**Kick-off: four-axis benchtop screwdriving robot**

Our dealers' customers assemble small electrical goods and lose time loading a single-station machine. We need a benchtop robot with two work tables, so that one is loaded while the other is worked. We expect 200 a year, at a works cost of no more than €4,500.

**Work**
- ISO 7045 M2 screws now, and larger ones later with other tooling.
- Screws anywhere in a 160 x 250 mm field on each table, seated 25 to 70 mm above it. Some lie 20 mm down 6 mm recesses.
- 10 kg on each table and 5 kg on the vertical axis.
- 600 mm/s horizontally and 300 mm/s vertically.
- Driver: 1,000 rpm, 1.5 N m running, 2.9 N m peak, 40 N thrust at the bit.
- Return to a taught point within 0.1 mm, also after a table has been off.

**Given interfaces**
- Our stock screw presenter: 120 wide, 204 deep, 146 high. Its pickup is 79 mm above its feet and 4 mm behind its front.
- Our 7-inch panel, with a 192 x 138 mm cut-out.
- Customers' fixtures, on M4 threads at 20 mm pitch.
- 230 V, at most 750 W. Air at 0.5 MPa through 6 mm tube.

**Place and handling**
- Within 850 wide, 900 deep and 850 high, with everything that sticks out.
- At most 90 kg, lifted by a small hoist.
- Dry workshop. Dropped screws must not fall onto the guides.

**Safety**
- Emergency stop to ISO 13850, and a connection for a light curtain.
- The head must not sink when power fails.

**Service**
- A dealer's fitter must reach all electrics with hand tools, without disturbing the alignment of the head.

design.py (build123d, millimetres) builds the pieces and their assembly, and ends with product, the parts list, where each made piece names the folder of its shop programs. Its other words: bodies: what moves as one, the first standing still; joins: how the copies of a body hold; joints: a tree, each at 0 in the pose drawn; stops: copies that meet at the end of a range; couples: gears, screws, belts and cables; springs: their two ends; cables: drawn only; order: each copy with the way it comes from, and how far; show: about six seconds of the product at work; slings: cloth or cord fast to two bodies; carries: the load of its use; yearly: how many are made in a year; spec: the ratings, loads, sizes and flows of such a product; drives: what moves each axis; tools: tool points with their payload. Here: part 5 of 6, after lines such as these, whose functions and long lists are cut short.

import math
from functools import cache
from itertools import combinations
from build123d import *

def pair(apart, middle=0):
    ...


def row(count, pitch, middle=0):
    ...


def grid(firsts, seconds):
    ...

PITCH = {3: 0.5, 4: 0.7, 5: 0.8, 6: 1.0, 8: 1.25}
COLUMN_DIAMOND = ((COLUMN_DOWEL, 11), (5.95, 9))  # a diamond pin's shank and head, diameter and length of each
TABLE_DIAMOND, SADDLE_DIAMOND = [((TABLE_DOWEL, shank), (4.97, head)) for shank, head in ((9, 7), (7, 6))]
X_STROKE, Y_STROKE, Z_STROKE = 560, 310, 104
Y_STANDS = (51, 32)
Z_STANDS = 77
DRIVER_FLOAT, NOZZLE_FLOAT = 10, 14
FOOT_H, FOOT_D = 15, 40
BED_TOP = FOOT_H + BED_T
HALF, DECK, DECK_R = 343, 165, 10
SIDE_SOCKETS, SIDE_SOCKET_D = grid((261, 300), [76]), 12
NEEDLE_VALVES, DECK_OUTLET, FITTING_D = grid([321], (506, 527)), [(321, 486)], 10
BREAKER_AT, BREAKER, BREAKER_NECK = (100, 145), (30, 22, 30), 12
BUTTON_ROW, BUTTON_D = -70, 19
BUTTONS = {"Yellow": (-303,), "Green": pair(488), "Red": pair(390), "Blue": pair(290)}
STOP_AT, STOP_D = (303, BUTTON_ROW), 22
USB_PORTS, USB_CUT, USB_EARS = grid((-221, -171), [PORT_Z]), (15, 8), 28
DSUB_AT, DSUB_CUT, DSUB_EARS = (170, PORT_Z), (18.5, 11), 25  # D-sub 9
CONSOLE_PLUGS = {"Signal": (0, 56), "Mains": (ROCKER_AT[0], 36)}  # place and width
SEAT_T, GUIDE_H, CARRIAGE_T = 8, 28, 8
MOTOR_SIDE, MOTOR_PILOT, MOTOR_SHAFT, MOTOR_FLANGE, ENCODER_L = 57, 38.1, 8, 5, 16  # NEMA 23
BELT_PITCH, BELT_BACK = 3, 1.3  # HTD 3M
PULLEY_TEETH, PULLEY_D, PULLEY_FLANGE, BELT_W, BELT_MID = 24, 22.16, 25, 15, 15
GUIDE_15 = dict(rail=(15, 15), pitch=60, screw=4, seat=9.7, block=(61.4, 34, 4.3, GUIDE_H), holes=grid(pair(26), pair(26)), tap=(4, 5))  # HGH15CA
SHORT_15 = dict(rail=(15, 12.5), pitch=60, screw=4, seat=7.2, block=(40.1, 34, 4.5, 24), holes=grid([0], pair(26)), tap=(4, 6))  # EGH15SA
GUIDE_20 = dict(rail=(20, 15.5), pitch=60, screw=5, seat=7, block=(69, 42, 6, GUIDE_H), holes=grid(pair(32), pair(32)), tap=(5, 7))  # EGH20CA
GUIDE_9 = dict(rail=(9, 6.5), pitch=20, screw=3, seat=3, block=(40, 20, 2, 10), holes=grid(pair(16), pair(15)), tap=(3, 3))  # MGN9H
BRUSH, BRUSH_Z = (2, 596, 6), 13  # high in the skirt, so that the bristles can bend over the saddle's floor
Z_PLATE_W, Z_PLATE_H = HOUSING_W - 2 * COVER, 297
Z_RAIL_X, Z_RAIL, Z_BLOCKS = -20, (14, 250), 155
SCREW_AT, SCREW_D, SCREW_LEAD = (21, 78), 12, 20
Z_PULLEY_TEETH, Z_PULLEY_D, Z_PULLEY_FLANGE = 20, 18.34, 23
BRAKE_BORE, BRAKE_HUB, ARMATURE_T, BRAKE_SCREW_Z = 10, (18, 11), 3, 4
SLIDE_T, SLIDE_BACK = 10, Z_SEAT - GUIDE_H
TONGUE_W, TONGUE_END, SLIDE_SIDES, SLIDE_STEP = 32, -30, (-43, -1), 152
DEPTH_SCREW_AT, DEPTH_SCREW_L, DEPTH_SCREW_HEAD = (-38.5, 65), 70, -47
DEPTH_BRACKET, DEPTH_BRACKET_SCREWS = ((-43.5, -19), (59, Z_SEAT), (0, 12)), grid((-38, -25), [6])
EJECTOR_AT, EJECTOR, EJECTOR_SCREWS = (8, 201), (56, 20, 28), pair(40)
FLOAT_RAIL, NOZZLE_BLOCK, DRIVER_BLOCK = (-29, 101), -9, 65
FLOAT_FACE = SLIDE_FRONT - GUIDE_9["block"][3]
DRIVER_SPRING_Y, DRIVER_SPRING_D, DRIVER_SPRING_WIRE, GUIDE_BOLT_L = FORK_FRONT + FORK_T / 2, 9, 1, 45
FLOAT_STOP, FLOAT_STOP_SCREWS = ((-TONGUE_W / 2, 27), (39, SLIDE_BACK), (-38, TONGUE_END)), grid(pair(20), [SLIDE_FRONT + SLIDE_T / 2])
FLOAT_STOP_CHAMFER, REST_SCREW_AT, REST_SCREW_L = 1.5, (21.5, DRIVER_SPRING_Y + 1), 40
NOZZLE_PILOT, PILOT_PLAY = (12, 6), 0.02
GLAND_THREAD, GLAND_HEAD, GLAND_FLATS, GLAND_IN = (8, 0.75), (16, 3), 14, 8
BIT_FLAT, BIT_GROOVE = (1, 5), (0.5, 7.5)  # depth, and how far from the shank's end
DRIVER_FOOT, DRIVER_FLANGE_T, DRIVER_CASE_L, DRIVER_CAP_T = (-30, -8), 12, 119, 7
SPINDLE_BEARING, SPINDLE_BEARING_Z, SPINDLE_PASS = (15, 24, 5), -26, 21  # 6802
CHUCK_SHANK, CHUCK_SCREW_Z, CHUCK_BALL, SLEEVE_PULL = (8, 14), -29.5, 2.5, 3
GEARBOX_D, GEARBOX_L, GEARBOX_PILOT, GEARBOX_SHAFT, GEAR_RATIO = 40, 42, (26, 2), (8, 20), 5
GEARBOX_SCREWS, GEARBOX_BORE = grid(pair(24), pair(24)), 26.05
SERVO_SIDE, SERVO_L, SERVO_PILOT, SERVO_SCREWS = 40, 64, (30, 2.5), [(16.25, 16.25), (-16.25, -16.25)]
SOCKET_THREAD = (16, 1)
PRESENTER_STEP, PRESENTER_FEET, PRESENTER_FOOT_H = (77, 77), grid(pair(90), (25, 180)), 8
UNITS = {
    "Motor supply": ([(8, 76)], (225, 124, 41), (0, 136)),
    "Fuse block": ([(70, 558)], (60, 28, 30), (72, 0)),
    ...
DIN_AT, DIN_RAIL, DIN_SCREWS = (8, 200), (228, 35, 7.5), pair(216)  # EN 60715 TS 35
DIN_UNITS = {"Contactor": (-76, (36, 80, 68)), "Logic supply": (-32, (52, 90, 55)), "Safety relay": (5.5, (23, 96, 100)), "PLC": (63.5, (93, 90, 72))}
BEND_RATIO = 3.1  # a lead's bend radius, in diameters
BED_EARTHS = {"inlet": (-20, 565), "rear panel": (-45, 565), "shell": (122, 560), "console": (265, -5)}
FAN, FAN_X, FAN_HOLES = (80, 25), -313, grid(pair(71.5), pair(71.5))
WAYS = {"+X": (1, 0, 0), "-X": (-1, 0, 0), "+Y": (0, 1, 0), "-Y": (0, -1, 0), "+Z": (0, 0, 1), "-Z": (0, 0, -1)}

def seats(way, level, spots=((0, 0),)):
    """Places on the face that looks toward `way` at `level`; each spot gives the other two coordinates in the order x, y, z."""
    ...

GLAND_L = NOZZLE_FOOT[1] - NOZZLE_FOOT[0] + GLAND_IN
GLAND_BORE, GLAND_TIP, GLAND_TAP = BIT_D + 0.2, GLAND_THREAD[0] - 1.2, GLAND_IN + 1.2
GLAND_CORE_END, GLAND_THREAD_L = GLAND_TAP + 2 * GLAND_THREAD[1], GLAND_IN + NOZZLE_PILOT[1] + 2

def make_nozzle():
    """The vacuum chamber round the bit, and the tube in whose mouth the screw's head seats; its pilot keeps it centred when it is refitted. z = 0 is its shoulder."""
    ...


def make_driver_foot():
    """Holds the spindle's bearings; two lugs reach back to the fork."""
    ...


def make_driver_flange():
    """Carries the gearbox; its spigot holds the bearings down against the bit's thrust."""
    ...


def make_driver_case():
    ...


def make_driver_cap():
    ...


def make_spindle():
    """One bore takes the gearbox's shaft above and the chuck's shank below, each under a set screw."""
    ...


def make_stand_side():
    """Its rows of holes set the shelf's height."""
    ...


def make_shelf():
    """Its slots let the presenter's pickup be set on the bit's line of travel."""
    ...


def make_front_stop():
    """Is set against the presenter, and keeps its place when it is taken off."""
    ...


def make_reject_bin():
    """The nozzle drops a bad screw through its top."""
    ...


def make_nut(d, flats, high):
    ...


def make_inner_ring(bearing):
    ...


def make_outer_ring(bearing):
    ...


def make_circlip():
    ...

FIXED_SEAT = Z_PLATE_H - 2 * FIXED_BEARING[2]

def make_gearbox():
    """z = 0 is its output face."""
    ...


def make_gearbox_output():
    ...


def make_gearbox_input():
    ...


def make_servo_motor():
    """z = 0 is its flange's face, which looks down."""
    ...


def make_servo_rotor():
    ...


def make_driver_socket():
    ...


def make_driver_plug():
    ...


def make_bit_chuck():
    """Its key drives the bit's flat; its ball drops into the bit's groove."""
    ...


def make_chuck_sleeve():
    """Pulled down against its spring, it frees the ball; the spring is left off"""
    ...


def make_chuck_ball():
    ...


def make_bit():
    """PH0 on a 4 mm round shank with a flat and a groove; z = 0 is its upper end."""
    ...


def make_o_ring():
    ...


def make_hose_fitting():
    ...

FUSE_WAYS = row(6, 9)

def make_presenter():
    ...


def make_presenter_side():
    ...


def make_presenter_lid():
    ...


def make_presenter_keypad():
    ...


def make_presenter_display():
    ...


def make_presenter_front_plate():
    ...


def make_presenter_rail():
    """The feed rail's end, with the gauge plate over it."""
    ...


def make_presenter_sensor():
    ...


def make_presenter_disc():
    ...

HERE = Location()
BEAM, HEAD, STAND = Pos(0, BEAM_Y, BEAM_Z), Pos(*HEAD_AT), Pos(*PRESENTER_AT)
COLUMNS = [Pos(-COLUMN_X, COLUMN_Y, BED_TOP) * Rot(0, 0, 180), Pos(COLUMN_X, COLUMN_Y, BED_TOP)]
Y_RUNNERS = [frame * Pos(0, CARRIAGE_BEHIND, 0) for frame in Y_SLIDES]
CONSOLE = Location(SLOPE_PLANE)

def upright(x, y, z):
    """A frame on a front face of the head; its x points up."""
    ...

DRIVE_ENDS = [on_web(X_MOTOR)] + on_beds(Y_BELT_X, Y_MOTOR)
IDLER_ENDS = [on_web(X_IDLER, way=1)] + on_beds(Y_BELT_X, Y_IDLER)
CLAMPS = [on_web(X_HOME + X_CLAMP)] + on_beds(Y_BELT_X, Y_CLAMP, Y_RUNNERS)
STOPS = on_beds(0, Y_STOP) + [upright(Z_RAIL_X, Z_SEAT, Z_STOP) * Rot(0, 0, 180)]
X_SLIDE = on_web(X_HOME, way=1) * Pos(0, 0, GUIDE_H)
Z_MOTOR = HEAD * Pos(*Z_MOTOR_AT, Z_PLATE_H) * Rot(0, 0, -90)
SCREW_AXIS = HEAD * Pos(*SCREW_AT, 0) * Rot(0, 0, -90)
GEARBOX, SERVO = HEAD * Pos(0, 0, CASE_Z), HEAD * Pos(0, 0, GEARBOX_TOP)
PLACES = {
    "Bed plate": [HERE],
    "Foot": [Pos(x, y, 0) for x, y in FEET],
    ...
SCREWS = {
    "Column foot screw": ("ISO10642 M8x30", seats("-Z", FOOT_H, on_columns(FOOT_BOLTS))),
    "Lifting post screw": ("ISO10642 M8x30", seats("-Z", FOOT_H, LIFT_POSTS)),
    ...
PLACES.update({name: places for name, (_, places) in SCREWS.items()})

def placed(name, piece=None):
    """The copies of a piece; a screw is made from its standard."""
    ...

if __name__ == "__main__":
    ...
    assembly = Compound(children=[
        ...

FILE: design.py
        *placed("Nozzle", make_nozzle()),  # Nozzle
        *placed("Nozzle seal", make_o_ring()),  # Nozzle seal
        *placed("Hose fitting", make_hose_fitting()),  # Hose fitting
        *placed("Driver foot", make_driver_foot()),  # Driver foot
        *placed("Driver flange", make_driver_flange()),  # Driver flange
        *placed("Driver case", make_driver_case()),  # Driver case
        *placed("Driver cap", make_driver_cap()),  # Driver cap
        *placed("Driver socket", make_driver_socket()),  # Driver socket
        *placed("Driver plug", make_driver_plug()),  # Driver plug
        *placed("Spindle", make_spindle()),  # Spindle
        *placed("Spindle inner ring", make_inner_ring(SPINDLE_BEARING)),  # Spindle inner ring
        *placed("Spindle outer ring", make_outer_ring(SPINDLE_BEARING)),  # Spindle outer ring
        *placed("Spindle clip", make_circlip()),  # Spindle clip
        *placed("Bit chuck", make_bit_chuck()),  # Bit chuck
        *placed("Chuck sleeve", make_chuck_sleeve()),  # Chuck sleeve
        *placed("Chuck ball", make_chuck_ball()),  # Chuck ball
        *placed("Bit", make_bit()),  # Bit
        *placed("Gearbox", make_gearbox()),  # Gearbox
        *placed("Gearbox output", make_gearbox_output()),  # Gearbox output
        *placed("Gearbox input", make_gearbox_input()),  # Gearbox input
        *placed("Servo motor", make_servo_motor()),  # Servo motor
        *placed("Servo rotor", make_servo_rotor()),  # Servo rotor
        *placed("Stand side", make_stand_side()),  # Stand side
        *placed("Shelf", make_shelf()),  # Shelf
        *placed("Front stop", make_front_stop()),  # Front stop
        *placed("Front stop nut", make_nut(4, 7, 3.2)),  # Front stop nut
        *placed("Reject bin", make_reject_bin()),  # Reject bin
        *placed("Presenter", make_presenter()),  # Presenter
        *placed("Presenter side", make_presenter_side()),  # Presenter side
        *placed("Presenter lid", make_presenter_lid()),  # Presenter lid
        *placed("Presenter keypad", make_presenter_keypad()),  # Presenter keypad
        *placed("Presenter display", make_presenter_display()),  # Presenter display
        *placed("Presenter front plate", make_presenter_front_plate()),  # Presenter front plate
        *placed("Presenter rail", make_presenter_rail()),  # Presenter rail
        *placed("Presenter sensor", make_presenter_sensor()),  # Presenter sensor
        *placed("Presenter disc", make_presenter_disc()),  # Presenter disc
        *placed("Column foot screw"),  # Column foot screw
        *placed("Lifting post screw"),  # Lifting post screw
        *placed("Stand post screw"),  # Stand post screw
        *placed("Y foot screw"),  # Y foot screw
        *placed("Unit screw"),  # Unit screw
        *placed("DIN rail screw"),  # DIN rail screw
        *placed("Earth screw"),  # Earth screw
        *placed("Board screw"),  # Board screw
        *placed("Fan screw"),  # Fan screw
        *placed("Fan bracket screw"),  # Fan bracket screw
        *placed("Deck bracket screw"),  # Deck bracket screw
        *placed("Shell screw"),  # Shell screw
        *placed("Corner screw"),  # Corner screw
        *placed("Hatch screw"),  # Hatch screw
        *placed("Deck screw"),  # Deck screw
        *placed("Cheek screw"),  # Cheek screw
        *placed("Console screw"),  # Console screw
        *placed("USB screw"),  # USB screw
        *placed("Socket screw"),  # Socket screw
        *placed("Regulator screw"),  # Regulator screw
        *placed("Rear panel screw"),  # Rear panel screw
        *placed("Inlet screw"),  # Inlet screw
        *placed("Column cover screw"),  # Column cover screw
        *placed("Column top screw"),  # Column top screw
        *placed("Gusset beam screw"),  # Gusset beam screw
        *placed("Gusset column screw"),  # Gusset column screw
        *placed("Motor screw"),  # Motor screw
        *placed("Pulley screw"),  # Pulley screw
        *placed("Idler screw"),  # Idler screw
        *placed("X tension bolt"),  # X tension bolt
        *placed("Y tension bolt"),  # Y tension bolt
        *placed("Clamp plate screw"),  # Clamp plate screw
        *placed("Flag screw"),  # Flag screw
        *placed("Clamp screw"),  # Clamp screw
        *placed("Switch screw"),  # Switch screw
        *placed("Stop screw"),  # Stop screw
        *placed("Y post screw"),  # Y post screw
        *placed("End block screw"),  # End block screw
        *placed("Y rail screw"),  # Y rail screw
        *placed("Y carriage screw"),  # Y carriage screw
        *placed("Saddle screw"),  # Saddle screw
        *placed("Table screw"),  # Table screw
        *placed("Support screw"),  # Support screw
        *placed("Strip end screw"),  # Strip end screw
        *placed("Strip top screw"),  # Strip top screw
        *placed("X rail screw"),  # X rail screw
        *placed("X carriage screw"),  # X carriage screw
        *placed("Bridge screw"),  # Bridge screw
        *placed("Beam end screw"),  # Beam end screw
        *placed("Front cover screw"),  # Front cover screw
        *placed("Rear cover screw"),  # Rear cover screw
        *placed("Top cover screw"),  # Top cover screw
        *placed("Guard screw"),  # Guard screw
        *placed("End cover screw"),  # End cover screw
        *placed("Chain screw"),  # Chain screw
        *placed("Chain bracket screw"),  # Chain bracket screw
        *placed("Z rail screw"),  # Z rail screw
        *placed("Motor plate screw"),  # Motor plate screw
        *placed("Fixed block screw"),  # Fixed block screw
        *placed("Brake screw"),  # Brake screw
        *placed("Brake hub screw"),  # Brake hub screw
        *placed("Floating block screw"),  # Floating block screw
        *placed("Depth bracket screw"),  # Depth bracket screw
        *placed("Depth screw"),  # Depth screw
        *placed("Z motor screw"),  # Z motor screw
        *placed("Z pulley screw"),  # Z pulley screw
        *placed("Ejector screw"),  # Ejector screw
        *placed("Nut screw"),  # Nut screw

        *placed("Nut bracket screw"),  # Nut bracket screw
        *placed("Z slide screw"),  # Z slide screw
        *placed("Z flag screw"),  # Z flag screw
        *placed("Housing screw"),  # Housing screw
        *placed("Filter screw"),  # Filter screw
        *placed("Float rail screw"),  # Float rail screw
        *placed("Float stop screw"),  # Float stop screw
        *placed("Rest screw"),  # Rest screw
        *placed("Spring block screw"),  # Spring block screw
        *placed("Guide bolt"),  # Guide bolt
        *placed("Fork screw"),  # Fork screw
        *placed("Nozzle bracket screw"),  # Nozzle bracket screw
        *placed("Pinch screw"),  # Pinch screw
        *placed("Driver foot screw"),  # Driver foot screw
        *placed("Case screw"),  # Case screw
        *placed("Cap screw"),  # Cap screw
        *placed("Gearbox screw"),  # Gearbox screw
        *placed("Servo screw"),  # Servo screw
        *placed("Spindle screw"),  # Spindle screw
        *placed("Chuck screw"),  # Chuck screw
        *placed("Stand screw"),  # Stand screw
        *placed("Shelf screw"),  # Shelf screw
        *placed("Front stop screw"),  # Front stop screw
        *placed("Presenter screw"),  # Presenter screw
        *placed("Bin screw"),  # Bin screw
    ])


# The product


def copies(*names):
    return [f"{name}-{k + 1}" for name in names for k in range(len(PLACES[name]))]


def share(k, count, *names):
    """The k-th of `count` equal shares of these pieces' copies: those of one axis."""
    return [copy for name in names for i, copy in enumerate(copies(name)) if i * count // len(PLACES[name]) == k]


def place_of(copy):
    name, _, number = copy.rpartition("-")
    return PLACES[name][int(number) - 1]


def point(frame, x=0, y=0, z=0):
    return [round(v, 3) for v in (frame * Pos(x, y, z)).position]


def heading(frame, x=0, y=0, z=1):
    return [round(b - a, 3) for a, b in zip(point(frame), point(frame, x, y, z))]


def thread(male, d, start, end, pitch=None):
    return {"male": male, "d": d, "pitch": pitch or PITCH[d], "from": start, "to": end}


def along_z(male, d, start, end, pitch=None):
    return [thread(male, d, [0, 0, start], [0, 0, end], pitch)]


def sunk_threads(places, d, depth):
    return [thread(False, d, point(place), point(place, z=-depth)) for place in places]


def made(material, finish, *names, **more):
    return {name: {"folder": name.lower().replace(" ", "_"), "material": material, "finish": finish, **more} for name in names}


def bought(what, material, finish, grams=None, threads=None):
    return {"bought": what, "material": material, "finish": finish, **({"grams": grams} if grams else {}), **({"threads": threads} if threads else {})}


def diamond_pin(shank, head):
    return bought(f"diamond locating pin, hardened and ground, shank {shank[0]} s6 x {shank[1]}, head {head[0]} x {head[1]}", "steel", "steel")


def guide_block(what, guide, grams):
    return bought(what, "steel", "steel", grams, sunk_threads(seats("+Z", guide["block"][3], guide["holes"]), *guide["tap"]))


WHITE, BLACK, ALLOY, EXTRUDED, SHEET = "#ecece9 paint", "#1e1e20 paint", "aluminium 6061-T6", "aluminium 6063-T6", "steel DC01"
STAINLESS, HARD_STAINLESS, BRASS, BLACK_ANODISED = "stainless steel 303", "stainless steel 420", "brass C360", "#1e1e20 anodised aluminium"
STEPPER, Z_STEPPER = "closed-loop stepper motor NEMA 23, 2 N m, 48 V 4 A, 1000-line encoder, shaft 8 x 30", "closed-loop stepper motor NEMA 23, 1.2 N m, 48 V 3 A, 1000-line encoder, shaft 8 x 17"
SERVO_MOTOR, PLANETARY = "servo motor 40 mm, 48 V 100 W, 0.32 N m, 5000 rpm, with encoder", "planetary gearbox 40 mm, 5:1"
BALL_SCREW, FEEDER = "ball screw 12 x 20, C7, ends machined", "rotary screw presenter M1 to M4 with stepper motor, 24 V 12 W"
HMI, PUSH_BUTTON, EMERGENCY_STOP = "touch panel 7 inch, 800 x 480, 24 V 8 W", "push button 19 mm, 24 V 2 A", "emergency stop button 22 mm, two NC contacts, 24 V 6 A"
DSUB, CONNECTOR, AIR_FILTER = "D-sub 9 socket", "hybrid circular connector M16, four poles of 48 V 12 A and eight for signals", "in-line air filter 6 mm with clip"
RAIL_X, RAIL_Y, RAIL_Z, RAIL_FLOAT = "linear guide EGH15SA x 660", "linear guide EGH20CA x 480", "linear guide HGH15CA x 236", "linear guide MGN9H x 130"
THRUST_PAIR, IDLER = "angular contact bearing 708, 8 x 22 x 7", "flanged idler pulley HTD 3M, 24 teeth, 15 wide, with two ball bearings 688"
HOLDING_BRAKE, QUICK_CHUCK = "power-off holding brake, permanent magnet, 0.4 N m, 24 V 6 W, bore 10", "quick-change bit chuck for 4 mm shanks, ball detent, shank 8"
CONSOLE_CONNECTORS = {"Signal": "keyed and latched connector pair, 36 poles, 24 V 2 A", "Mains": "keyed and latched connector pair, five poles with leading earth, 250 V 10 A"}
DATUM_PINS = ("X rail pin", "X block pin", "Y rail pin", "Y block pin", "Z rail pin", "Z block pin")
COLUMN_PINS = ("Column dowel", "Column diamond pin")

PIECES = {
    **made(SHEET, WHITE, "Shell", "Left rear corner", "Right rear corner", "Board hatch", "Rear panel", "Console face", "Left cheek", "Right cheek", "Console floor", "Left port panel", "Right port panel", "Column cover", "Pendant hook",
           "Cover strip", "Beam front cover", "Beam rear cover", "Belt guard", "Beam end cover", "Z housing", "Z housing side", "Z housing top"),
    **made(SHEET, BLACK, "Chain bracket"),
    **made(SHEET, "zinc steel", "Fan bracket", "Home flag", "Z flag", "Clamp plate"),
    **made(ALLOY, "aluminium", "Bed plate", "Lifting post", "Stand post", "Belt clamp", "Idler block", "Stop block", "Y bed", "Y post", "Y end block", "Y carriage", "Saddle", "Strip support",
           "Left beam end", "Right beam end", "X carriage", "Bridge bar", "Z back plate", "Z motor plate", "Fixed bearing block", "Floating bearing block", "Nut bracket", "Z slide",
           "Spring block"),
    **made(ALLOY, "aluminium", "Depth bracket", threads=sunk_threads(seats("+Z", DEPTH_BRACKET[2][1], [DEPTH_SCREW_AT]), 6, DEPTH_BRACKET[2][1])),
    **made(ALLOY, BLACK_ANODISED, "Float stop", threads=sunk_threads(seats("+Z", TONGUE_END, [REST_SCREW_AT]), 4, TONGUE_END - FLOAT_STOP[2][0])),
    **made(ALLOY, WHITE, "Column core"),
    **made(EXTRUDED, "aluminium", "Beam core", "Deck bracket"),
    **made(EXTRUDED, "#08b4e6 anodised aluminium", "Driver case"),
    **made(ALLOY, BLACK_ANODISED, "Gusset", "Table", "Driver fork", "Nozzle bracket", "Driver foot", "Driver flange", "Stand side", "Shelf", "Front stop"),
    **made(ALLOY, BLACK_ANODISED, "Driver cap", threads=along_z(False, 16, DRIVER_CAP_T, 0, SOCKET_THREAD[1])),
    **made(STAINLESS, "stainless steel", "Idler pin", "Spindle"),
    **made(HARD_STAINLESS, "stainless steel", "Nozzle", threads=along_z(False, GLAND_THREAD[0], NOZZLE_PILOT[1], -GLAND_TAP, GLAND_THREAD[1])),
    **made(BRASS, "nickel", "Nozzle gland", threads=along_z(True, GLAND_THREAD[0], -GLAND_L, GLAND_THREAD_L - GLAND_L, GLAND_THREAD[1])),
    **made("spring steel", "steel", "Balance spring", "Driver spring", "Nozzle spring"),
    **made("PETG", "#ecece9 plastic", "Reject bin"),
    **made("FR4", "green", "Interface board"),
    **{name: {"bought": standard} for name, (standard, _) in SCREWS.items()},
    **{name: {"bought": standard} for name, standard in {
        "Inlet nut": "ISO4032 M3", "Earth nut": "ISO4032 M4", "Front stop nut": "ISO4032 M4", "Regulator nut": "ISO4032 M4", "Lock nut": "ISO4035 M8x1", "Depth nut": "ISO4035 M6", "Rest nut": "ISO4035 M4",
        "Hatch nut": "CLINCH M3", "Chain nut": "CLINCH M3", "Housing nut": "CLINCH M3",
        "Column dowel": "ISO2338 6x20", "Table dowel": "ISO2338 5x16", "Spring pin": "ISO2338 5x16", "Idler clip": "DIN6799 6", "Nozzle seal": "ORING 3x1.5",
        "Post dowel": "ISO2338 6x20", "Saddle dowel": "ISO2338 5x12", "Bridge dowel": "ISO2338 5x24", **dict.fromkeys(DATUM_PINS, "ISO2338 4x8"),
        "Floating inner ring": "BEARING 686", "Floating outer ring": "BEARING 686",
        "Spindle inner ring": "BEARING 6802", "Spindle outer ring": "BEARING 6802"}.items()},
    "Column diamond pin": diamond_pin(*COLUMN_DIAMOND),
    "Saddle diamond pin": diamond_pin(*SADDLE_DIAMOND),
    "Table diamond pin": diamond_pin(*TABLE_DIAMOND),
    "Depth screw": bought(f"stop bolt M6 x {DEPTH_SCREW_L} with urethane tip, threaded to the head", "steel", "zinc steel", threads=along_z(True, 6, 0, -DEPTH_SCREW_L)),
    "Guide bolt": bought(f"socket cap screw M5 x {GUIDE_BOLT_L}, threaded to the head", "steel", "blackened steel", threads=along_z(True, 5, 0, -GUIDE_BOLT_L)),
    "Power switch": bought("snap-in rocker switch, two poles, 250 V 10 A, 100 A inrush", "PA6 V0", "#0b4a32 plastic", 6),
    **{f"{name} socket": bought(what, "PA6 V0", "black plastic", 20, sunk_threads(seats("-Z", 0, grid(pair(CONSOLE_PLUGS[name][1] - 10), [0])), 3, 6)) for name, what in CONSOLE_CONNECTORS.items()},
    **{f"{name} plug": bought(what, "PA6 V0", "black plastic", 20) for name, what in CONSOLE_CONNECTORS.items()},
    "Foot": bought("machine foot 40 x 15 with M8 stud", "rubber", "black rubber", 35, along_z(True, 8, FOOT_H, FOOT_H + 10)),
    "Touch panel": bought(HMI, "ABS", "#2a2b2e plastic", 520),
    "Panel glass": bought(HMI, "glass", "#2450e0 plastic", 50),
    "Panel clamp": bought("mounting clip of the touch panel, with its screw", "steel", "zinc steel", 8),
    "Button": bought(PUSH_BUTTON, "stainless steel", "stainless steel", 20, along_z(True, BUTTON_D, 0, -20, 1)),
    **{f"{colour} cap": bought(PUSH_BUTTON, "PC", f"{shade} plastic", 1) for colour, shade in (("Yellow", "#e0b417"), ("Green", "#4cb848"), ("Red", "#c0231e"), ("Blue", "#3c8fd8"))},
    "Button nut": bought("panel nut M19 x 1", "brass", "nickel", 3, along_z(False, BUTTON_D, 0, 3, 1)),
    "Stop button": bought(EMERGENCY_STOP, "PA6", "black plastic", 40, along_z(True, STOP_D, 0, -14, 1)),
    "Stop mushroom": bought(EMERGENCY_STOP, "PC", "#d0242a plastic", 10),
    "Stop button nut": bought("panel nut M22 x 1", "PA6", "black plastic", 3, along_z(False, STOP_D, 0, 6, 1)),
    "USB socket": bought("USB-A panel socket", "PVC", "black plastic", 12, sunk_threads(seats("+Z", 0, grid(pair(USB_EARS), [0])), 3, 6)),
    "D-sub socket": bought(DSUB, "steel", "nickel", 8, sunk_threads(seats("+Z", 0, grid(pair(DSUB_EARS), [0])), 3, 5)),
    "D-sub insert": bought(DSUB, "PBT-GF30", "#1f62c8 plastic", 1),
    "Jack screw": bought("D-sub jack screw M3", "brass", "nickel", 1, along_z(True, 3, 0, -6)),
    "Side socket": bought("GX12 panel socket, 4 poles", "brass", "nickel", 8, along_z(True, SIDE_SOCKET_D, 0, -12, 1)),
    "Side socket nut": bought("panel nut M12 x 1", "brass", "nickel", 2, along_z(False, SIDE_SOCKET_D, 0, 3, 1)),
    "Needle valve": bought("panel needle valve for 6 mm air tube", "brass", "nickel", 30, along_z(True, FITTING_D, 0, 12, 1)),
    "Air bulkhead": bought("bulkhead push-in fitting for 6 mm air tube", "brass", "nickel", 12, along_z(True, FITTING_D, 0, -16, 1)),
    "Fitting nut": bought("panel nut M10 x 1", "brass", "nickel", 2, along_z(False, FITTING_D, 0, 4, 1)),
    "Grommet": bought("cable grommet 8 x 4", "rubber", "black rubber"),
    "Beam grommet": bought("cable grommet 8 x 4 for an 8 mm wall", "rubber", "black rubber"),
    "Strip brush": bought(f"self-adhesive strip brush, holder {BRUSH[0]} x {BRUSH[2]}, bristles {BRUSH_Z} long, cut to {BRUSH[1]}", "PA6", "black plastic", 12),
    **{name: bought("rubber edge grommet strip for 1.2 mm sheet", "rubber", "black rubber") for name in ("Beam edge strip", "Head edge strip")},
    "Mains inlet": bought("IEC C14 inlet with filter and fuse, 250 V 6 A", "PA6 V0", "black plastic", 70),
    "Motor supply": bought("power supply 230 V to 48 V, 600 W, with inrush limiter", "aluminium", "aluminium", 950),
    "Fuse block": bought("distribution block 58 V with five blade fuses, four of 5 A and one of 10 A", "PA6 V0", "black plastic", 70),
    "Stepper drive": bought("closed-loop stepper drive 48 V 6 A", "aluminium", BLACK, 250),
    "Servo drive": bought("servo drive 48 V 10 A with torque control", "aluminium", BLACK, 450),
    "Solenoid valve": bought("solenoid valve 3/2, 24 V 3 W", "aluminium", "aluminium", 120),
    "Air regulator": bought("air filter-regulator 0.05 to 0.7 MPa with gauge, drain, bracket and push-in fittings", "aluminium", "aluminium", 260),
    "DIN rail": bought("DIN rail TS 35 x 7.5", "steel", "zinc steel", 75),
    "Breaker": bought("thermal circuit breaker, two poles, 250 V 6 A, push to reset, neck M12", "PA6 V0", "black plastic", 35, along_z(True, BREAKER_NECK, 0, 9, 1)),
    "Breaker nut": bought("panel nut M12 x 1", "brass", "nickel", 2, along_z(False, BREAKER_NECK, 0, 3, 1)),
    "Contactor": bought("contactor, two poles, 230 V 25 A, coil 24 V 3 W, mirror contact, DIN clip", "PA6 V0", "white plastic", 220),
    "Logic supply": bought("power supply 230 V to 24 V, 60 W, DIN clip", "PC V0", "dark grey plastic", 190),
    "Safety relay": bought("safety relay 24 V for a two-channel stop and a light curtain, monitored reset, instant and delayed contacts 6 A, DIN clip", "PA6 V0", "yellow plastic", 190),
    "PLC": bought("PLC 24 V 6 W with five pulse outputs, DIN clip", "PC V0", "grey plastic", 380),
    "Board spacer": bought("spacer 6 x 3.2 x 6", "PA6", "white plastic"),
    "Earth washer": bought("toothed lock washer DIN 6798 M4", "steel", "zinc steel"),
    "Earth lug": bought("ring terminal M4", "copper", "tin"),
    "Fan": bought("fan 80 x 25, 24 V 2 W", "PBT-GF30", "black plastic", 80, sunk_threads(seats("+Z", 0, FAN_HOLES), 4, FAN[1])),
    "Stepper motor": bought(STEPPER, "steel", BLACK, 950),
    "Stepper rotor": bought(STEPPER, "steel", "steel", 250),
    "Z motor": bought(Z_STEPPER, "steel", BLACK, 620),
    "Z rotor": bought(Z_STEPPER, "steel", "steel", 160),
    "Drive pulley": bought("timing pulley HTD 3M, 24 teeth, 15 wide, bore 8", "aluminium", "aluminium", 15, sunk_threads(seats("+Y", PULLEY_D / 2), 4, (PULLEY_D - MOTOR_SHAFT) / 2)),
    "Idler pulley": bought(IDLER, "aluminium", "aluminium", 14),
    "Idler inner ring": bought(IDLER, "steel", "steel", 5),
    "Z motor pulley": bought("timing pulley HTD 3M, 20 teeth, 9 wide, bore 8", "aluminium", "aluminium", 7, sunk_threads(seats("+Y", Z_PULLEY_D / 2), 4, (Z_PULLEY_D - MOTOR_SHAFT) / 2)),
    "Z screw pulley": bought("timing pulley HTD 3M, 20 teeth, 9 wide, bore 6", "aluminium", "aluminium", 8, sunk_threads(seats("+Y", Z_PULLEY_D / 2), 4, (Z_PULLEY_D - 6) / 2)),
    "X belt": bought("timing belt HTD 3M, 15 wide, joined endless to 1302", "rubber CR", "black rubber", 50),
    "Y belt": bought("timing belt HTD 3M, 15 wide, joined endless to 1053", "rubber CR", "black rubber", 40),
    "Z belt": bought("timing belt HTD 225-3M-9", "rubber CR", "black rubber", 5),
    "Home switch": bought("slotted optical sensor, 5 to 24 V, NPN", "PC", "black plastic", 6),
    "X home sensor": bought("flat inductive proximity sensor, 2.5 mm, 24 V, NPN", "PBT-GF30", "black plastic", 6),
    **{name: bought("polyurethane buffer 15 x 12, 90 Shore A, with M4 stud", "TPE", "black rubber", 5, along_z(True, 4, 0, -8)) for name in ("Far buffer", "Home buffer")},
    "X rail": bought(RAIL_X, "steel", "steel", 825),
    "X block": guide_block(RAIL_X, SHORT_15, 90),
    "Y rail": bought(RAIL_Y, "steel", "steel", 1000),
    "Y block": guide_block(RAIL_Y, GUIDE_20, 240),
    "Z rail": bought(RAIL_Z, "steel", "steel", 340),
    "Z block": guide_block(RAIL_Z, GUIDE_15, 180),
    "Float rail": bought(RAIL_FLOAT, "steel", "steel", 50),
    "Float block": guide_block(RAIL_FLOAT, GUIDE_9, 26),
    "Cable chain": bought("harnessed cable chain 15 x 30, pitch 20, R50, with four leads 48 V 12 A, an air tube and a connector at each end", "PA6", "#19191b plastic", 330),
    "Fixed inner ring": bought(THRUST_PAIR, "steel", "steel", 4),
    "Fixed outer ring": bought(THRUST_PAIR, "steel", "steel", 8),
    "Ball screw": bought(BALL_SCREW, "steel", "steel", 210, along_z(True, 8, Z_PLATE_H - 1, Z_PLATE_H + 5, 1)),
    "Ball nut": bought(BALL_SCREW, "steel", "steel", 140),
    "Z brake": bought(HOLDING_BRAKE, "steel", "zinc steel", 85),
    "Brake armature": bought(HOLDING_BRAKE, "steel", "zinc steel", 22, sunk_threads(seats("+Y", BRAKE_HUB[0] / 2, [(0, BRAKE_SCREW_Z)]), 4, (BRAKE_HUB[0] - BRAKE_BORE) / 2)),
    "Spring post": bought("tension spring post M4 x 18", "steel", "zinc steel", 4, along_z(True, 4, 0, -5)),
    "Ejector": bought("vacuum ejector with suction filter and vacuum switch, 24 V", "PBT-GF30", "dark grey plastic", 60, sunk_threads(seats("+Z", 0, grid(EJECTOR_SCREWS, [0])), 3, 8)),
    "Air filter": bought(AIR_FILTER, "PC", "#d9d4c7 plastic", 18),
    "Filter clip": bought(AIR_FILTER, "acetal (POM)", "grey plastic", 2),
    "Hose fitting": bought("push-in fitting M5 for 4 mm tube", "brass", "nickel", 3, along_z(True, 5, 0, -4)),
    "Driver socket": bought(CONNECTOR, "brass", "nickel", 20, along_z(True, 16, 0, -10, SOCKET_THREAD[1])),
    "Driver plug": bought(CONNECTOR, "PVC", "black plastic", 15),
    "Spindle clip": bought("snap ring SW 15 x 1.2", "spring steel", "blackened steel") | {"flexible": True},
    "Bit chuck": bought(QUICK_CHUCK, "steel", "nickel", 15),
    "Chuck sleeve": bought(QUICK_CHUCK, "steel", "nickel", 17),
    "Chuck ball": bought(QUICK_CHUCK, "steel", "steel"),
    "Bit": bought("screwdriver bit PH0, 4 x 120", "steel", "steel", 10),
    "Gearbox": bought(PLANETARY, "steel", "steel", 190, sunk_threads(seats("-Z", 0, GEARBOX_SCREWS) + seats("+Z", GEARBOX_L, SERVO_SCREWS), 4, 8)),
    "Gearbox output": bought(PLANETARY, "steel", "steel", 60),
    "Gearbox input": bought(PLANETARY, "steel", "steel", 20),
    "Servo motor": bought(SERVO_MOTOR, "aluminium", BLACK, 300),
    "Servo rotor": bought(SERVO_MOTOR, "steel", "steel", 80),
    "Presenter": bought(FEEDER, "steel", "#e9e7e2 paint", 2400, sunk_threads(seats("-Z", 0, PRESENTER_FEET), 4, 8)),
    "Presenter side": bought(FEEDER, "steel", BLACK, 200),
    "Presenter lid": bought(FEEDER, "acrylic", "#77787a plastic", 20),
    "Presenter keypad": bought(FEEDER, "PC", "black plastic", 5),
    "Presenter display": bought(FEEDER, "PC", "#8a1418 plastic", 2),
    "Presenter front plate": bought(FEEDER, "stainless steel", "stainless steel", 15),
    "Presenter rail": bought(FEEDER, "stainless steel", "stainless steel", 25),
    "Presenter sensor": bought(FEEDER, "PC", "black plastic", 2),
    "Presenter disc": bought(FEEDER, "stainless steel", "stainless steel", 18),
}

# X, Y1 and Y2 share their drive pieces; Y1, Y2 and Z their home switches and stop blocks
BELT_AXES = {"X": "X carriage", "Y1": "left table", "Y2": "right table"}
BELTS = copies("X belt", "Y belt")
CLAMP_PIECES = ("Belt clamp", "Clamp plate", "Clamp plate screw", "Clamp screw")
BODIES = {
    "frame": ["Bed plate-1"],
    "X carriage": share(0, 3, *CLAMP_PIECES) + share(2, 3, "Home switch", "Stop block", "Stop screw") + share(3, 4, "Switch screw", "Far buffer") + share(1, 2, "Chain nut", "Chain screw") + ["Spring post-1"] + copies(
        "X block pin", "Bridge dowel", "Z rail pin", "Z brake", "Brake screw",
        "X block", "X carriage", "X carriage screw", "Bridge bar", "Bridge screw", "Chain bracket", "Chain bracket screw", "Z back plate", "Z motor plate", "Motor plate screw", "Z rail",
        "Z rail screw", "Z motor", "Z motor screw", "Z belt", "Fixed bearing block", "Fixed block screw", "Fixed outer ring", "Floating bearing block", "Floating block screw",
        "Floating outer ring", "Depth bracket", "Depth bracket screw", "Depth screw", "Depth nut", "Balance spring", "Ejector", "Ejector screw", "Z housing", "Z housing side", "Z housing top",
        "Housing nut", "Housing screw", "Head edge strip", "Filter clip", "Filter screw", "Air filter"),
    "Z slide": ["Spring post-2"] + copies(
        "Z block", "Z block pin", "Z slide", "Z slide screw", "Ball nut", "Nut screw", "Nut bracket", "Nut bracket screw", "Z flag", "Z flag screw", "Float rail", "Float rail screw", "Float stop",
        "Float stop screw", "Rest screw", "Rest nut", "Spring block", "Spring block screw", "Guide bolt", "Driver spring"),
    "driver": ["Float block-1"] + copies(
        "Driver fork", "Spring pin", "Fork screw", "Driver foot", "Driver foot screw", "Driver flange", "Driver case", "Case screw", "Driver cap", "Cap screw", "Driver socket", "Driver plug",
        "Spindle outer ring", "Gearbox", "Gearbox screw", "Servo motor", "Servo screw"),
    "nozzle": ["Float block-2"] + copies("Nozzle bracket", "Nozzle bracket screw", "Pinch screw", "Nozzle spring", "Nozzle gland", "Nozzle", "Nozzle seal", "Hose fitting"),
    "spindle": copies("Spindle", "Spindle inner ring", "Spindle clip", "Spindle screw", "Chuck screw", "Bit chuck", "Chuck sleeve", "Chuck ball", "Bit", "Gearbox output"),
    "servo rotor": copies("Servo rotor", "Gearbox input"),
    "Z screw": ["Z pulley screw-2"] + copies("Ball screw", "Fixed inner ring", "Floating inner ring", "Lock nut", "Z screw pulley", "Brake armature", "Brake hub screw"),
    "Z rotor": ["Z pulley screw-1"] + copies("Z rotor", "Z motor pulley"),
    **{table: share(k + 1, 3, *CLAMP_PIECES) + share(k, 2, "Home flag", "Flag screw", "Y block", "Y block pin", "Y carriage", "Y carriage screw", "Saddle dowel", "Saddle diamond pin", "Saddle", "Saddle screw", "Table dowel", "Table diamond pin", "Table", "Table screw")
       for k, table in enumerate(("left table", "right table"))},
    **{f"{axis} rotor": share(k, 3, "Stepper rotor", "Drive pulley", "Pulley screw") for k, axis in enumerate(BELT_AXES)},
    **{f"{axis} idler": share(k, 3, "Idler pulley") for k, axis in enumerate(BELT_AXES)},
    "presenter disc": ["Presenter disc-1"],
}


def slide(name, on, moves, frame, way, low, high):
    return {"name": name, "type": "slide", "on": on, "moves": moves, "at": point(frame), "axis": WAYS[way], "range": [low, high]}


def hinge(name, on, frame):
    return {"name": name, "type": "hinge", "on": on, "moves": name, "at": point(frame), "axis": heading(frame)}


JOINTS = [
    slide("X", "frame", "X carriage", X_SLIDE, "+X", 0, X_STROKE),
    *[slide(axis, "frame", BELT_AXES[axis], frame * Pos(0, 0, GUIDE_H / 2), "+Y", -stands, Y_STROKE - stands) for axis, frame, stands in zip(("Y1", "Y2"), Y_RUNNERS, Y_STANDS)],
    slide("Z", "X carriage", "Z slide", upright(Z_RAIL_X, SLIDE_BACK, Z_BLOCKS), "+Z", -Z_STANDS, Z_STROKE - Z_STANDS),
    slide("driver float", "Z slide", "driver", upright(0, FLOAT_FACE, DRIVER_BLOCK), "+Z", 0, DRIVER_FLOAT),
    slide("nozzle float", "Z slide", "nozzle", upright(0, FLOAT_FACE, NOZZLE_BLOCK), "+Z", 0, NOZZLE_FLOAT),
    hinge("spindle", "driver", HEAD),
    hinge("servo rotor", "driver", SERVO),
    hinge("Z screw", "X carriage", SCREW_AXIS * Pos(0, 0, FIXED_SEAT)),
    hinge("Z rotor", "X carriage", Z_MOTOR),
    *[hinge(f"{axis} rotor", "frame", frame) for axis, frame in zip(BELT_AXES, DRIVE_ENDS)],
    *[hinge(f"{axis} idler", "frame", frame * Pos(0, 0, BELT_MID)) for axis, frame in zip(BELT_AXES, IDLER_ENDS)],
    hinge("presenter disc", "frame", PLACES["Presenter disc"][0]),
]

STOP_LIST = [
    {"joint": joint, "at": at, "between": between} for joint, at, between in [
        ("X", 0, ["X carriage-1", "Home buffer-1"]), ("X", X_STROKE, ["X carriage-1", "Far buffer-1"]),
        ("Y1", -Y_STANDS[0], ["Y carriage-1", "Home buffer-2"]), ("Y1", Y_STROKE - Y_STANDS[0], ["Y carriage-1", "Far buffer-2"]),
        ("Y2", -Y_STANDS[1], ["Y carriage-2", "Home buffer-3"]), ("Y2", Y_STROKE - Y_STANDS[1], ["Y carriage-2", "Far buffer-3"]),
        ("Z", -Z_STANDS, ["Z slide-1", "Depth screw-1"]), ("Z", Z_STROKE - Z_STANDS, ["Z block-2", "Far buffer-4"]),
        ("driver float", 0, ["Driver fork-1", "Rest screw-1"]), ("driver float", DRIVER_FLOAT, ["Driver fork-1", "Guide bolt-1"]),
        ("nozzle float", 0, ["Nozzle bracket-1", "Float stop-1"]), ("nozzle float", NOZZLE_FLOAT, ["Nozzle bracket-1", "Driver fork-1"])]
]

COUPLES = [
    *[{"follows": f"{axis} rotor", "drive": axis, "ratio": -360 / (PULLEY_TEETH * BELT_PITCH), "between": [f"Drive pulley-{k + 1}", f"Belt clamp-{k + 1}"], "belt": BELTS[k]} for k, axis in enumerate(BELT_AXES)],
    *[{"follows": f"{axis} idler", "drive": f"{axis} rotor", "between": [f"Idler pulley-{k + 1}", f"Drive pulley-{k + 1}"], "belt": BELTS[k]} for k, axis in enumerate(BELT_AXES)],
    {"follows": "Z screw", "drive": "Z", "ratio": -360 / SCREW_LEAD, "between": ["Ball screw-1", "Ball nut-1"], "unit": True},
    {"follows": "Z rotor", "drive": "Z screw", "between": ["Z motor pulley-1", "Z screw pulley-1"], "belt": "Z belt-1"},
    {"follows": "servo rotor", "drive": "spindle", "ratio": GEAR_RATIO, "between": ["Gearbox input-1", "Gearbox output-1"], "unit": True},
]

PINNED = {"X rail pin": "Beam core", "X block pin": "X carriage", "Bridge dowel": "Bridge bar", "Y rail pin": "Y bed", "Y block pin": "Y carriage", "Saddle dowel": "Y carriage",
          "Saddle diamond pin": "Y carriage", "Z rail pin": "Z back plate", "Z block pin": "Z slide"}
JOINS = [
    # TIG seams of the console and the Z housing; spot welds of the hook
    *[[a, b, "weld"] for cheek in copies("Left cheek", "Right cheek") for a, b in ((cheek, "Console face-1"), (cheek, "Console floor-1"))],
    *[[panel, "Console floor-1", "weld"] for panel in copies("Left port panel", "Right port panel")],
    *[[a, b, "weld"] for a, b in combinations(copies("Z housing", "Z housing side", "Z housing top"), 2)],
    ["Pendant hook-1", "Column cover-2", "weld"],
    *[[pin, slider, "press"] for pin, slider in zip(copies("Idler pin"), copies("Idler block"))],
    # Each diamond pin is pressed in with its lands square to the line to its round dowel
    *[[dowel, f"Column core-{k + 1}", "press"] for k in (0, 1) for dowel in share(k, 2, *COLUMN_PINS)],
    *[[dowel, f"Saddle-{k + 1}", "press"] for k in (0, 1) for dowel in share(k, 2, "Table dowel", "Table diamond pin")],
    *[[dowel, post, "press"] for dowel, post in zip(copies("Post dowel"), [f"Y post-{n}" for n in (1, 3, 1, 3, 4, 6, 4, 6)])],
    *[[pin, host, "press"] for pins, hosts in PINNED.items() for k, host in enumerate(copies(hosts)) for pin in share(k, len(PLACES[hosts]), pins)],
    *[[nut, sheet, "press"] for nuts, sheet in ((share(0, 2, "Chain nut"), "Beam rear cover-1"), (share(1, 2, "Chain nut"), "Chain bracket-1"),
                                                (share(0, 2, "Housing nut"), "Z housing-1"), (share(1, 2, "Housing nut"), "Z housing top-1")) for nut in nuts],
    *[[unit, "DIN rail-1", "snap"] for unit in copies(*DIN_UNITS)],
    ["Power switch-1", "Right port panel-1", "snap"],
    *[[clip, "Touch panel-1", "snap"] for clip in copies("Panel clamp")],
    ["Panel glass-1", "Touch panel-1", "glue"],  # as the panel is sold
    *[[brush, f"Cover strip-{k + 1}", "glue"] for k in (0, 1) for brush in share(k, 2, "Strip brush")],
    *[[nut, "Shell-1", "press"] for nut in copies("Hatch nut")],
    ["Spring pin-1", "Driver fork-1", "press"],
    ["Servo rotor-1", "Gearbox input-1", "press"],  # the gearbox's own clamping hub
    ["Floating inner ring-1", "Ball screw-1", "press"],  # on a k5 journal
]


def put(names, way, travel=40):
    return {"put": names, "from": WAYS.get(way) if isinstance(way, str) else way, "travel": travel}


def fit(names, travel=None):
    """Steps that bring these copies in along their own z, those of one direction together."""
    ways = {}
    for copy in names:
        ways.setdefault(tuple(heading(place_of(copy))), []).append(copy)
    standard = lambda copy: SCREWS.get(copy.rpartition("-")[0], ("x12",))[0]
    return [put(group, list(way), travel or max(int(standard(copy).split("x")[1]) for copy in group) + 3) for way, group in ways.items()]


def screwed(*names):
    return [step for name in names for step in fit(copies(name))]


def one_by_one(*names):
    return [step for copy in names for step in fit([copy])]


def earth_point(k):
    """The bed's come first, and are tapped; in a sheet the screw is a stud under a nut."""
    washer, lug, screw = (f"Earth {name}-{k + 1}" for name in ("washer", "lug", "screw"))
    return one_by_one(washer, lug, screw) if k < len(BED_EARTHS) else one_by_one(screw, washer, lug, f"Earth nut-{k + 1 - len(BED_EARTHS)}")


def group(name, steps, way, travel):
    return [{"group": name, "steps": steps}, put([f"@{name}"], way, travel)]


def pinned(piece, pins, way, travel=40):
    """A piece that is put on with its pins pressed in."""
    return group(f"pinned {piece}", [{"put": [piece]}, *fit(pins, 20)], way, travel)


def belt_drive(k):
    """Motor, pulley, idler, home switch, belt and clamp of one belt axis."""
    of = lambda *names: share(k, 3, *names)
    out, across = heading(DRIVE_ENDS[k]), heading(CLAMPS[k], 0, 1, 0)
    idler = [{"put": of("Idler block")}, put(of("Idler pin"), out), put(of("Idler inner ring", "Idler pulley"), out), put(of("Idler clip"), heading(IDLER_ENDS[k], -1, 0, 0), 12)]
    if k:
        clamp = group(f"clamp {k + 1}", [{"put": of("Belt clamp")}, put(share(k - 1, 2, "Home flag"), across), *fit(share(k - 1, 2, "Flag screw"))], out, 40)
    else:
        clamp = [put(of("Belt clamp"), out)]
    return [
        put(of("Stepper motor", "Stepper rotor"), [-v for v in out], 40 if k else 140), *fit(of("Motor screw")), put(of("Drive pulley"), out), *fit(of("Pulley screw")),
        *group(f"idler {k + 1}", idler, out, 40), *fit(of("Idler screw")), put([copies("X home sensor", "Home switch")[k]], out), *fit(share(k, 4, "Switch screw")),
        {"put": [BELTS[k]], "in_place": "wound"},  # looped over pulley and idler
        *clamp, put(of("Clamp plate"), [-v for v in across], 10), *fit(of("Clamp plate screw")),
    ]


def far_stop(k):
    """Of Y1, Y2 or Z."""
    steps = [{"put": share(k, 3, "Stop block")}, *fit(share(k + 1, 4, "Far buffer"))]
    return [*group(f"stop {k + 1}", steps, heading(STOPS[k]), 40), *fit(share(k, 3, "Stop screw"))]


def y_axis(k):
    of = lambda *names: share(k, 2, *names)
    posts, dowels = of("Y post"), of("Post dowel")
    steps = [
        {"put": of("Y bed")}, *fit(of("Y rail pin")), *belt_drive(k + 1), put(of("Y rail"), "+Z"), *fit(of("Y rail screw")), *[put([runner], "+Y", 500) for runner in of("Y block")[::-1]], *far_stop(k),
        *group(f"front end {k + 1}", [{"put": of("Y end block")[:1]}, *fit(share(k + 1, 3, "Home buffer"))], "-Y", 50), put(of("Y end block")[1:], "+Z"), *fit(of("End block screw")), *fit(of("Y tension bolt")),
        *pinned(posts[0], dowels[::2], "-Z"), put(posts[1:2], "-Z"), *pinned(posts[2], dowels[1::2], "-Z"), *fit(of("Y post screw")),
        *pinned(*of("Y carriage"), of("Y block pin", "Saddle dowel", "Saddle diamond pin"), "+Z"), *fit(of("Y carriage screw") + share(k + 1, 3, "Clamp screw")),
    ]
    return [*group(f"Y axis {k + 1}", steps, "+Z", 150), *fit(of("Y foot screw"))]


OUT_OF_CONSOLE = heading(CONSOLE)
INTO_CONSOLE = [-v for v in OUT_OF_CONSOLE]
CAPS = copies(*[f"{colour} cap" for colour in BUTTONS])
CONSOLE_STEPS = [
    {"put": ["Console floor-1"]}, put(["Left cheek-1"], "-X", 110), put(["Right cheek-1"], "+X", 110), put(["Console face-1"], "+Y", 130), put(copies("Left port panel", "Right port panel"), "-Z"),
    put(copies("Touch panel", "Panel glass"), OUT_OF_CONSOLE), put(copies("Panel clamp"), INTO_CONSOLE, 15),
    *[put([button, cap], OUT_OF_CONSOLE) for button, cap in zip(copies("Button"), CAPS)], put(copies("Stop button", "Stop mushroom"), OUT_OF_CONSOLE, 50),
    put(copies("Button nut", "Stop button nut"), INTO_CONSOLE, 45), put(copies("USB socket"), "+Y", 15), *screwed("USB screw"),
    put(copies("D-sub socket", "D-sub insert"), "+Y", 15), *screwed("Jack screw"), put(["Power switch-1"], "-Y"), *earth_point(6),
    *[put(copies(f"{name} socket", f"{name} plug"), "+Y", 60) for name in CONSOLE_PLUGS], *screwed("Socket screw"),
]
DRIVER_STEPS = [
    {"put": ["Driver foot-1"]}, *[put(list(bearing), "+Z") for bearing in zip(copies("Spindle inner ring"), copies("Spindle outer ring"))],
    *group("spindle", [{"put": ["Spindle-1"]}, put(copies("Bit chuck", "Chuck sleeve", "Chuck ball"), "-Z"), *screwed("Chuck screw")], "-Z", 40), put(["Spindle clip-1"], "+Z"),
    *group("geared motor", [{"put": ["Driver flange-1"]}, put(copies("Gearbox", "Gearbox output", "Gearbox input"), "+Z", 50), *screwed("Gearbox screw"),
                            put(copies("Servo motor", "Servo rotor"), "+Z"), *screwed("Servo screw")], "+Z", 40),
    *fit(["Spindle screw-1"], 30), put(["Driver case-1"], "+Z", 120), *screwed("Case screw"), put(["Driver cap-1"], "+Z"), *screwed("Cap screw"), put(copies("Driver socket", "Driver plug"), "+Z"),
]
SCREW_STEPS = [
    {"put": copies("Ball screw", "Ball nut")}, put(["Nut bracket-1"], "-Z", 150), *screwed("Nut screw"),
    *group("brake", [{"put": ["Fixed bearing block-1"]}, put(copies("Z brake", "Brake armature"), "-Z"), *screwed("Brake screw")], "+Z", 80),
    *[put(list(bearing), "+Z") for bearing in zip(copies("Fixed inner ring"), copies("Fixed outer ring"))], put(["Lock nut-1"], "+Z"),
    put(copies("Floating inner ring", "Floating outer ring"), "-Z"), put(["Floating bearing block-1"], "-Z"),
]
HEAD_STEPS = [
    {"put": ["Z back plate-1"]}, *fit(copies("Z rail pin")), put(["Z rail-1"], "-Y"), *screwed("Z rail screw"), *[put([runner], "-Z", 230) for runner in copies("Z block")[::-1]], *far_stop(2),
    put(["Depth bracket-1"], "-Y"), *screwed("Depth bracket screw"), *pinned("Z slide-1", copies("Z block pin"), "-Y"), *screwed("Z slide screw"),
    *group("screw", SCREW_STEPS, "+X", 90), *screwed("Floating block screw", "Nut bracket screw"), put(["Z flag-1"], "-Y"), *screwed("Z flag screw"),
    *group("motor plate", [{"put": ["Z motor plate-1"]}, put(["Home switch-3"], "-Z"), *fit(share(3, 4, "Switch screw")), *fit(["Spring post-1"]),
                           put(copies("Z motor", "Z rotor"), "-Z"), *screwed("Z motor screw"), put(["Ejector-1"], "-Z"), *screwed("Ejector screw")], "+Z", 100),
    *screwed("Motor plate screw", "Fixed block screw"),
    *screwed("Brake hub screw"),  # with the coil fed and a feeler gauge in the air gap
    put(copies("Z motor pulley", "Z screw pulley"), "+Z"), *screwed("Z pulley screw"),
    {"put": ["Z belt-1"], "in_place": "wound"},  # it goes on together with its two pulleys
    *fit(["Spring post-2"]), {"put": ["Balance spring-1"], "path": [[0, 0, -5], [0, -30, 0]]},
    put(["Float rail-1"], "-Y"), *screwed("Float rail screw"), *[put([runner], "-Z", 130) for runner in copies("Float block")],
    put(["Nozzle bracket-1"], "-Y"), *screwed("Nozzle bracket screw"), put(["Nozzle gland-1"], "+Z", 25), put(["Nozzle spring-1"], "+Z", 20),
    {"group": "fork", "steps": [{"put": ["Driver fork-1"]}, put(["Spring pin-1"], "-Z", 60)]}, {"put": ["@fork"], "path": [[0, 0, 10], [0, -40, 0]]}, *screwed("Fork screw"),
    put(["Spring block-1"], "-Y"), *screwed("Spring block screw"), put(["Driver spring-1"], "-Y"), *screwed("Guide bolt"),
    put(["Float stop-1"], "-Z"), *screwed("Float stop screw"), *group("rest", [{"put": ["Rest screw-1"]}, put(["Rest nut-1"], "+Z", 20)], "-Z", 20),
    *group("depth stop", [{"put": ["Depth screw-1"]}, put(["Depth nut-1"], "+Z", 30)], "-Z", 30),
    *group("driver", DRIVER_STEPS, "-Y", 80), *screwed("Driver foot screw"),
    put(["Bit-1"], "-Z", 90) | {"aside": {"Chuck sleeve-1": [0, 0, -SLEEVE_PULL], "Chuck ball-1": [-BIT_GROOVE[0] - 0.1, 0, 0]}},
    *group("nozzle", [{"put": ["Nozzle-1"]}, put(["Nozzle seal-1"], "+Z"), *screwed("Hose fitting")], "-Z", 60), *screwed("Pinch screw"),
]
HOUSING_STEPS = [
    {"put": ["Z housing-1"]}, put(["Z housing side-1"], "+X"), put(["Z housing top-1"], "+Z", 100), *fit(copies("Housing nut"), 10), *fit(["Head edge strip-1"]),
    *group("chain bracket", [{"put": ["Chain bracket-1"]}, *fit(share(1, 2, "Chain nut"), 10)], "+Y", 30), *screwed("Chain bracket screw"),
    put(["Filter clip-1"], "-X"), *screwed("Filter screw"), put(["Air filter-1"], "-X"),
]
STAND_STEPS = [
    {"put": ["Shelf-1"]}, put(["Stand side-1"], "-X"), put(["Stand side-2"], "+X"), *screwed("Shelf screw"), put(["Front stop-1"], "+Z"), *screwed("Front stop screw", "Front stop nut"),
    put(["Reject bin-1"], "-X"), put(["Reject bin-2"], "+X"), *screwed("Bin screw"), put(copies(*[name for name, piece in PIECES.items() if piece.get("bought") == FEEDER]), "+Z", 100), *screwed("Presenter screw"),
]
DECK_COVER_SCREWS = [copy for copy in copies("Column cover screw") if DECK < place_of(copy).position.Z < DECK + 30]  # the shell lifts past their heads
OTHER_COVER_SCREWS = [copy for copy in copies("Column cover screw") if copy not in DECK_COVER_SCREWS]
ORDER = [
    {"put": ["Bed plate-1"]}, put(copies("Foot"), "-Z", 15),
    put(copies(*UNITS, "DIN rail", "Board spacer"), "+Z"), *screwed("Unit screw", "DIN rail screw"), *[step for k in range(len(BED_EARTHS)) for step in earth_point(k)],
    *[put([unit], "+Z") for unit in copies(*DIN_UNITS)],
    put(["Interface board-1"], "+Z"), *screwed("Board screw"),
    put(["Fan bracket-1"], "+Z"), *screwed("Fan bracket screw"), put(["Fan-1"], "-X"), *screwed("Fan screw"),
    *y_axis(0), *y_axis(1),
    *[step for k in (0, 1) for step in group(f"column {k + 1}", [
        {"put": share(k, 2, "Column core")}, put(share(2 * k, 4, *COLUMN_PINS), "-Z", 15), put(share(2 * k + 1, 4, *COLUMN_PINS), "+Z", 15),
        put(share(k, 2, "Deck bracket"), heading(COLUMNS[k], -1, 0, 0)), *fit(share(k, 2, "Deck bracket screw"))], "+Z", 30)],
    *screwed("Column foot screw"), put(copies("Lifting post", "Stand post"), "+Z"), *screwed("Lifting post screw", "Stand post screw"),
    put(["Column cover-1"], "-X"), *group("right cover", [{"put": ["Column cover-2"]}, put(["Pendant hook-1"], "+X")], "+X", 40), *fit(OTHER_COVER_SCREWS),
    put(["Beam core-1"], "+Z"), *screwed("Column top screw"), *fit(copies("X rail pin")), *fit(["Beam grommet-1"]), *belt_drive(0), put(copies("X rail"), "-Y"), *screwed("X rail screw"),
    put(["X block-2", "X block-4"], "-X", 150), put(["X block-1", "X block-3"], "-X", 90),

    *group("left end", [{"put": ["Left beam end-1"]}, *fit(["Home buffer-1"])], "-X", 40), *group("right end", [{"put": ["Right beam end-1"]}, *fit(["Far buffer-1"])], "+X", 40),
    *screwed("Beam end screw", "X tension bolt"),
    *pinned("X carriage-1", copies("X block pin"), "-Y"), *screwed("X carriage screw"), *fit(share(0, 3, "Clamp screw")), put(["Beam front cover-1"], "-Y"), *screwed("Front cover screw"),
    *[step for bar, dowel in zip(copies("Bridge bar"), copies("Bridge dowel")) for step in pinned(bar, [dowel], "-Y")], *group("head", HEAD_STEPS, "-Y", 160), *screwed("Bridge screw"),
    put(["Gusset-1"], "+X"), put(["Gusset-2"], "-X"), *fit(copies("Gusset beam screw", "Gusset column screw"), 45),
    {"put": ["Belt guard-1"], "path": [[0, 0, -2.5], [0, 4, 0], [0, 0, -100]]}, *screwed("Guard screw"),
    *group("rear cover", [{"put": ["Beam rear cover-1"]}, *fit(share(0, 2, "Chain nut"), 10), *fit(["Beam edge strip-1"])], "+Y", 160), *screwed("Rear cover screw", "Top cover screw"),
    put(["Beam end cover-1"], "-X"), put(["Beam end cover-2"], "+X"), *screwed("End cover screw"),
    *group("housing", HOUSING_STEPS, "+Z", 330), *screwed("Housing screw"), {"put": ["Cable chain-1"], "path": [[0, 0, 3], [0, 50, 0]]},
    {"put": share(0, 2, "Chain screw"), "path": [[0, 0, 25], [0, 60, 0]]}, *fit(share(1, 2, "Chain screw"), 25),
    {"group": "shell", "steps": [{"put": ["Shell-1"]}, *fit(copies("Hatch nut"), 10), *fit(copies("Side socket"), 15), *fit(copies("Side socket nut"), 15), *fit(["Grommet-1"]), *earth_point(5)]},
    {"put": ["@shell"], "path": [[0, 0, 100], [0, -640, 0]]}, *screwed("Shell screw", "Deck screw"), put(["Board hatch-1"], "+Z"), *screwed("Hatch screw"),
    *group("right corner", [{"put": ["Right rear corner-1"]}, put(copies("Needle valve"), "-Z"), *fit(["Air bulkhead-1"], 20), *fit(copies("Fitting nut")[:3], 40)], "+Z", 160),
    put(["Left rear corner-1"], "+Z", 160), *screwed("Corner screw"), *fit(DECK_COVER_SCREWS),
    *group("rear panel", [{"put": ["Rear panel-1"]}, *fit(["Mains inlet-1", *copies("Air bulkhead")[1:]], 50), *screwed("Inlet screw"), *fit(copies("Inlet nut") + copies("Fitting nut")[3:], 20),
                          put(["Breaker-1"], "-Y"), *fit(["Breaker nut-1"], 20), put(["Air regulator-1"], "+Y"), *screwed("Regulator screw", "Regulator nut"), *earth_point(4)], "+Y", 60),
    *screwed("Rear panel screw"), *group("console", CONSOLE_STEPS, "-Y", 60), *screwed("Cheek screw", "Console screw"),
    *[step for k, saddle in enumerate(copies("Saddle")) for step in pinned(saddle, share(k, 2, "Table dowel", "Table diamond pin"), "+Z")],
    put(copies("Strip support"), "+Z"), *screwed("Saddle screw", "Support screw"), *[step for k, strip in enumerate(copies("Cover strip")) for step in group(f"strip {k + 1}", [{"put": [strip]}, put(share(k, 2, "Strip brush"), "-Z")], "+Z", 40)], *screwed("Strip end screw", "Strip top screw"),
    put(copies("Table"), "+Z"), *screwed("Table screw"), *group("presenter", STAND_STEPS, "+Z", 60),
    *[{"put": share(k, 2, "Stand screw"), "path": [[0, 0, 28], [14 * side, 0, 0], [0, 0, 160], [0, -500, 0]]} for k, side in enumerate((-1, 1))],
]

# Supplies
#   230 V, 6 A: inlet with fuse - breaker, reset from outside - two-pole rocker - logic supply, and on through the contactor to the motor supply.
#     The inlet's earth has its own screw in the bed plate; rear panel, shell and console each have a lead to the bed, on a masked spot under a toothed washer.
#   48 V, 12.5 A: motor supply - fuse block - a two-core lead to each of the four stepper drives (6 A, fuse 5 A) and to the servo drive (10 A peak, fuse 10 A); together 550 W at their peak.
#     Each stepper has a motor lead (4 x 0.75 mm2) and an encoder lead to its drive; the servo has one hybrid lead, the green one, and a 12 A connector.
#   24 V, 2.5 A: logic supply - PLC, touch panel, safety relay and interface board; the board's outputs switch the fan, the vacuum valve and the Z brake (0.25 A).
#     The four home switches, the vacuum switch, the presenter and the foot switch's socket are fed by the board and reach the PLC through it;
#     the seven buttons go straight to its inputs, and each drive has a screened six-core pulse lead from it.
#   Stop: the stop button's two contacts and the light curtain's two outputs (a bridging plug, if none is fitted) go straight to the safety relay.
#     Its instant contact takes the 24 V from Z brake and presenter, so the brake closes, and its status contact makes the PLC halt all axes (within 50 ms);
#     0.2 s later its delayed contact drops the contactor. It closes again only when the yellow button's second contact is pressed and let go,
#     and the contactor's mirror contact shows it open; the PLC then asks for homing before a start.
#   Air, 0.5 MPa: regulator on the rear panel - bulkhead - needle valve - solenoid valve - ejector, which blows off through the filter on the housing
#     and draws its vacuum from the nozzle; the second bulkhead and needle valve feed the deck's outlet.
# The head's five leads cross the X axis in the chain's own harness, and plug into its two ends.
# The console is wired on the bench to its two sockets; the base's leads have loops, so it is plugged in 200 in front of its place.
EARTH, GREY, GREEN, BLUE_TUBE, CLEAR_TUBE = "#a8c030 plastic", "grey plastic", "#62b043 plastic", "#3c8fd8 plastic", "#dfe3e0 plastic"


def cable(d, finish, *corners, frame=HERE):
    """A lead along straight runs with rounded corners; a body's name stands before the corners that it carries."""
    body, spots = "frame", []
    for corner in corners:
        if isinstance(corner, str):
            body = corner
        else:
            spots.append((body, Vector(*point(frame, *corner))))
    runs = [(b - a).normalized() for (_, a), (_, b) in zip(spots, spots[1:])]
    through = [(*spots[0], runs[0])]
    for (body, corner), before, after in zip(spots[1:], runs, runs[1:]):
        reach = BEND_RATIO * d * math.tan(math.radians(before.get_angle(after)) / 2)
        through += [(body, corner - before * reach, before), (body, corner + after * reach, after)]
    through.append((*spots[-1], runs[-1]))
    return {"d": d, "finish": finish, "through": [[body, [round(v, 2) for v in at], [round(v, 3) for v in way]] for body, at, way in through]}


def rising(terminal, z):
    """Out of a terminal that looks up, to the height of a run."""
    return terminal, (*terminal[:2], z)


def landing(terminal, z):
    return rising(terminal, z)[::-1]


def din_terminal(name, k, side):
    x, (wide, deep, high) = DIN_UNITS[name]
    return (row(int(wide / 7.5), 7, x)[k], DIN_AT[1] + side * (deep / 2 - 7), BED_TOP + DIN_RAIL[2] + 0.7 * high)


def drive_terminal(axis, k, across=0):
    """k: 0 takes the pulses, 1 the supply, 2 the motor."""
    name, index = ("Servo drive", 0) if axis == "spindle" else ("Stepper drive", ("Y1", "X", "Z", "Y2").index(axis))
    spots, (_, deep, high), _ = UNITS[name]
    return (spots[index][0] + 4, row(3, 0.3 * deep, spots[index][1])[k] + across, BED_TOP + high + 8)


def supply_terminal(x):
    (spot,), (_, deep, high), _ = UNITS["Motor supply"]
    return (x, spot[1] + deep / 2 - 7, BED_TOP + high + 6)


def fuse_terminal(k):
    """k: 0 to 3 feed the steppers, 4 is the feed, 5 the servo's."""
    (spot,), (_, deep, high), _ = UNITS["Fuse block"]
    return (spot[0] + FUSE_WAYS[k], spot[1] - deep / 4, BED_TOP + high)
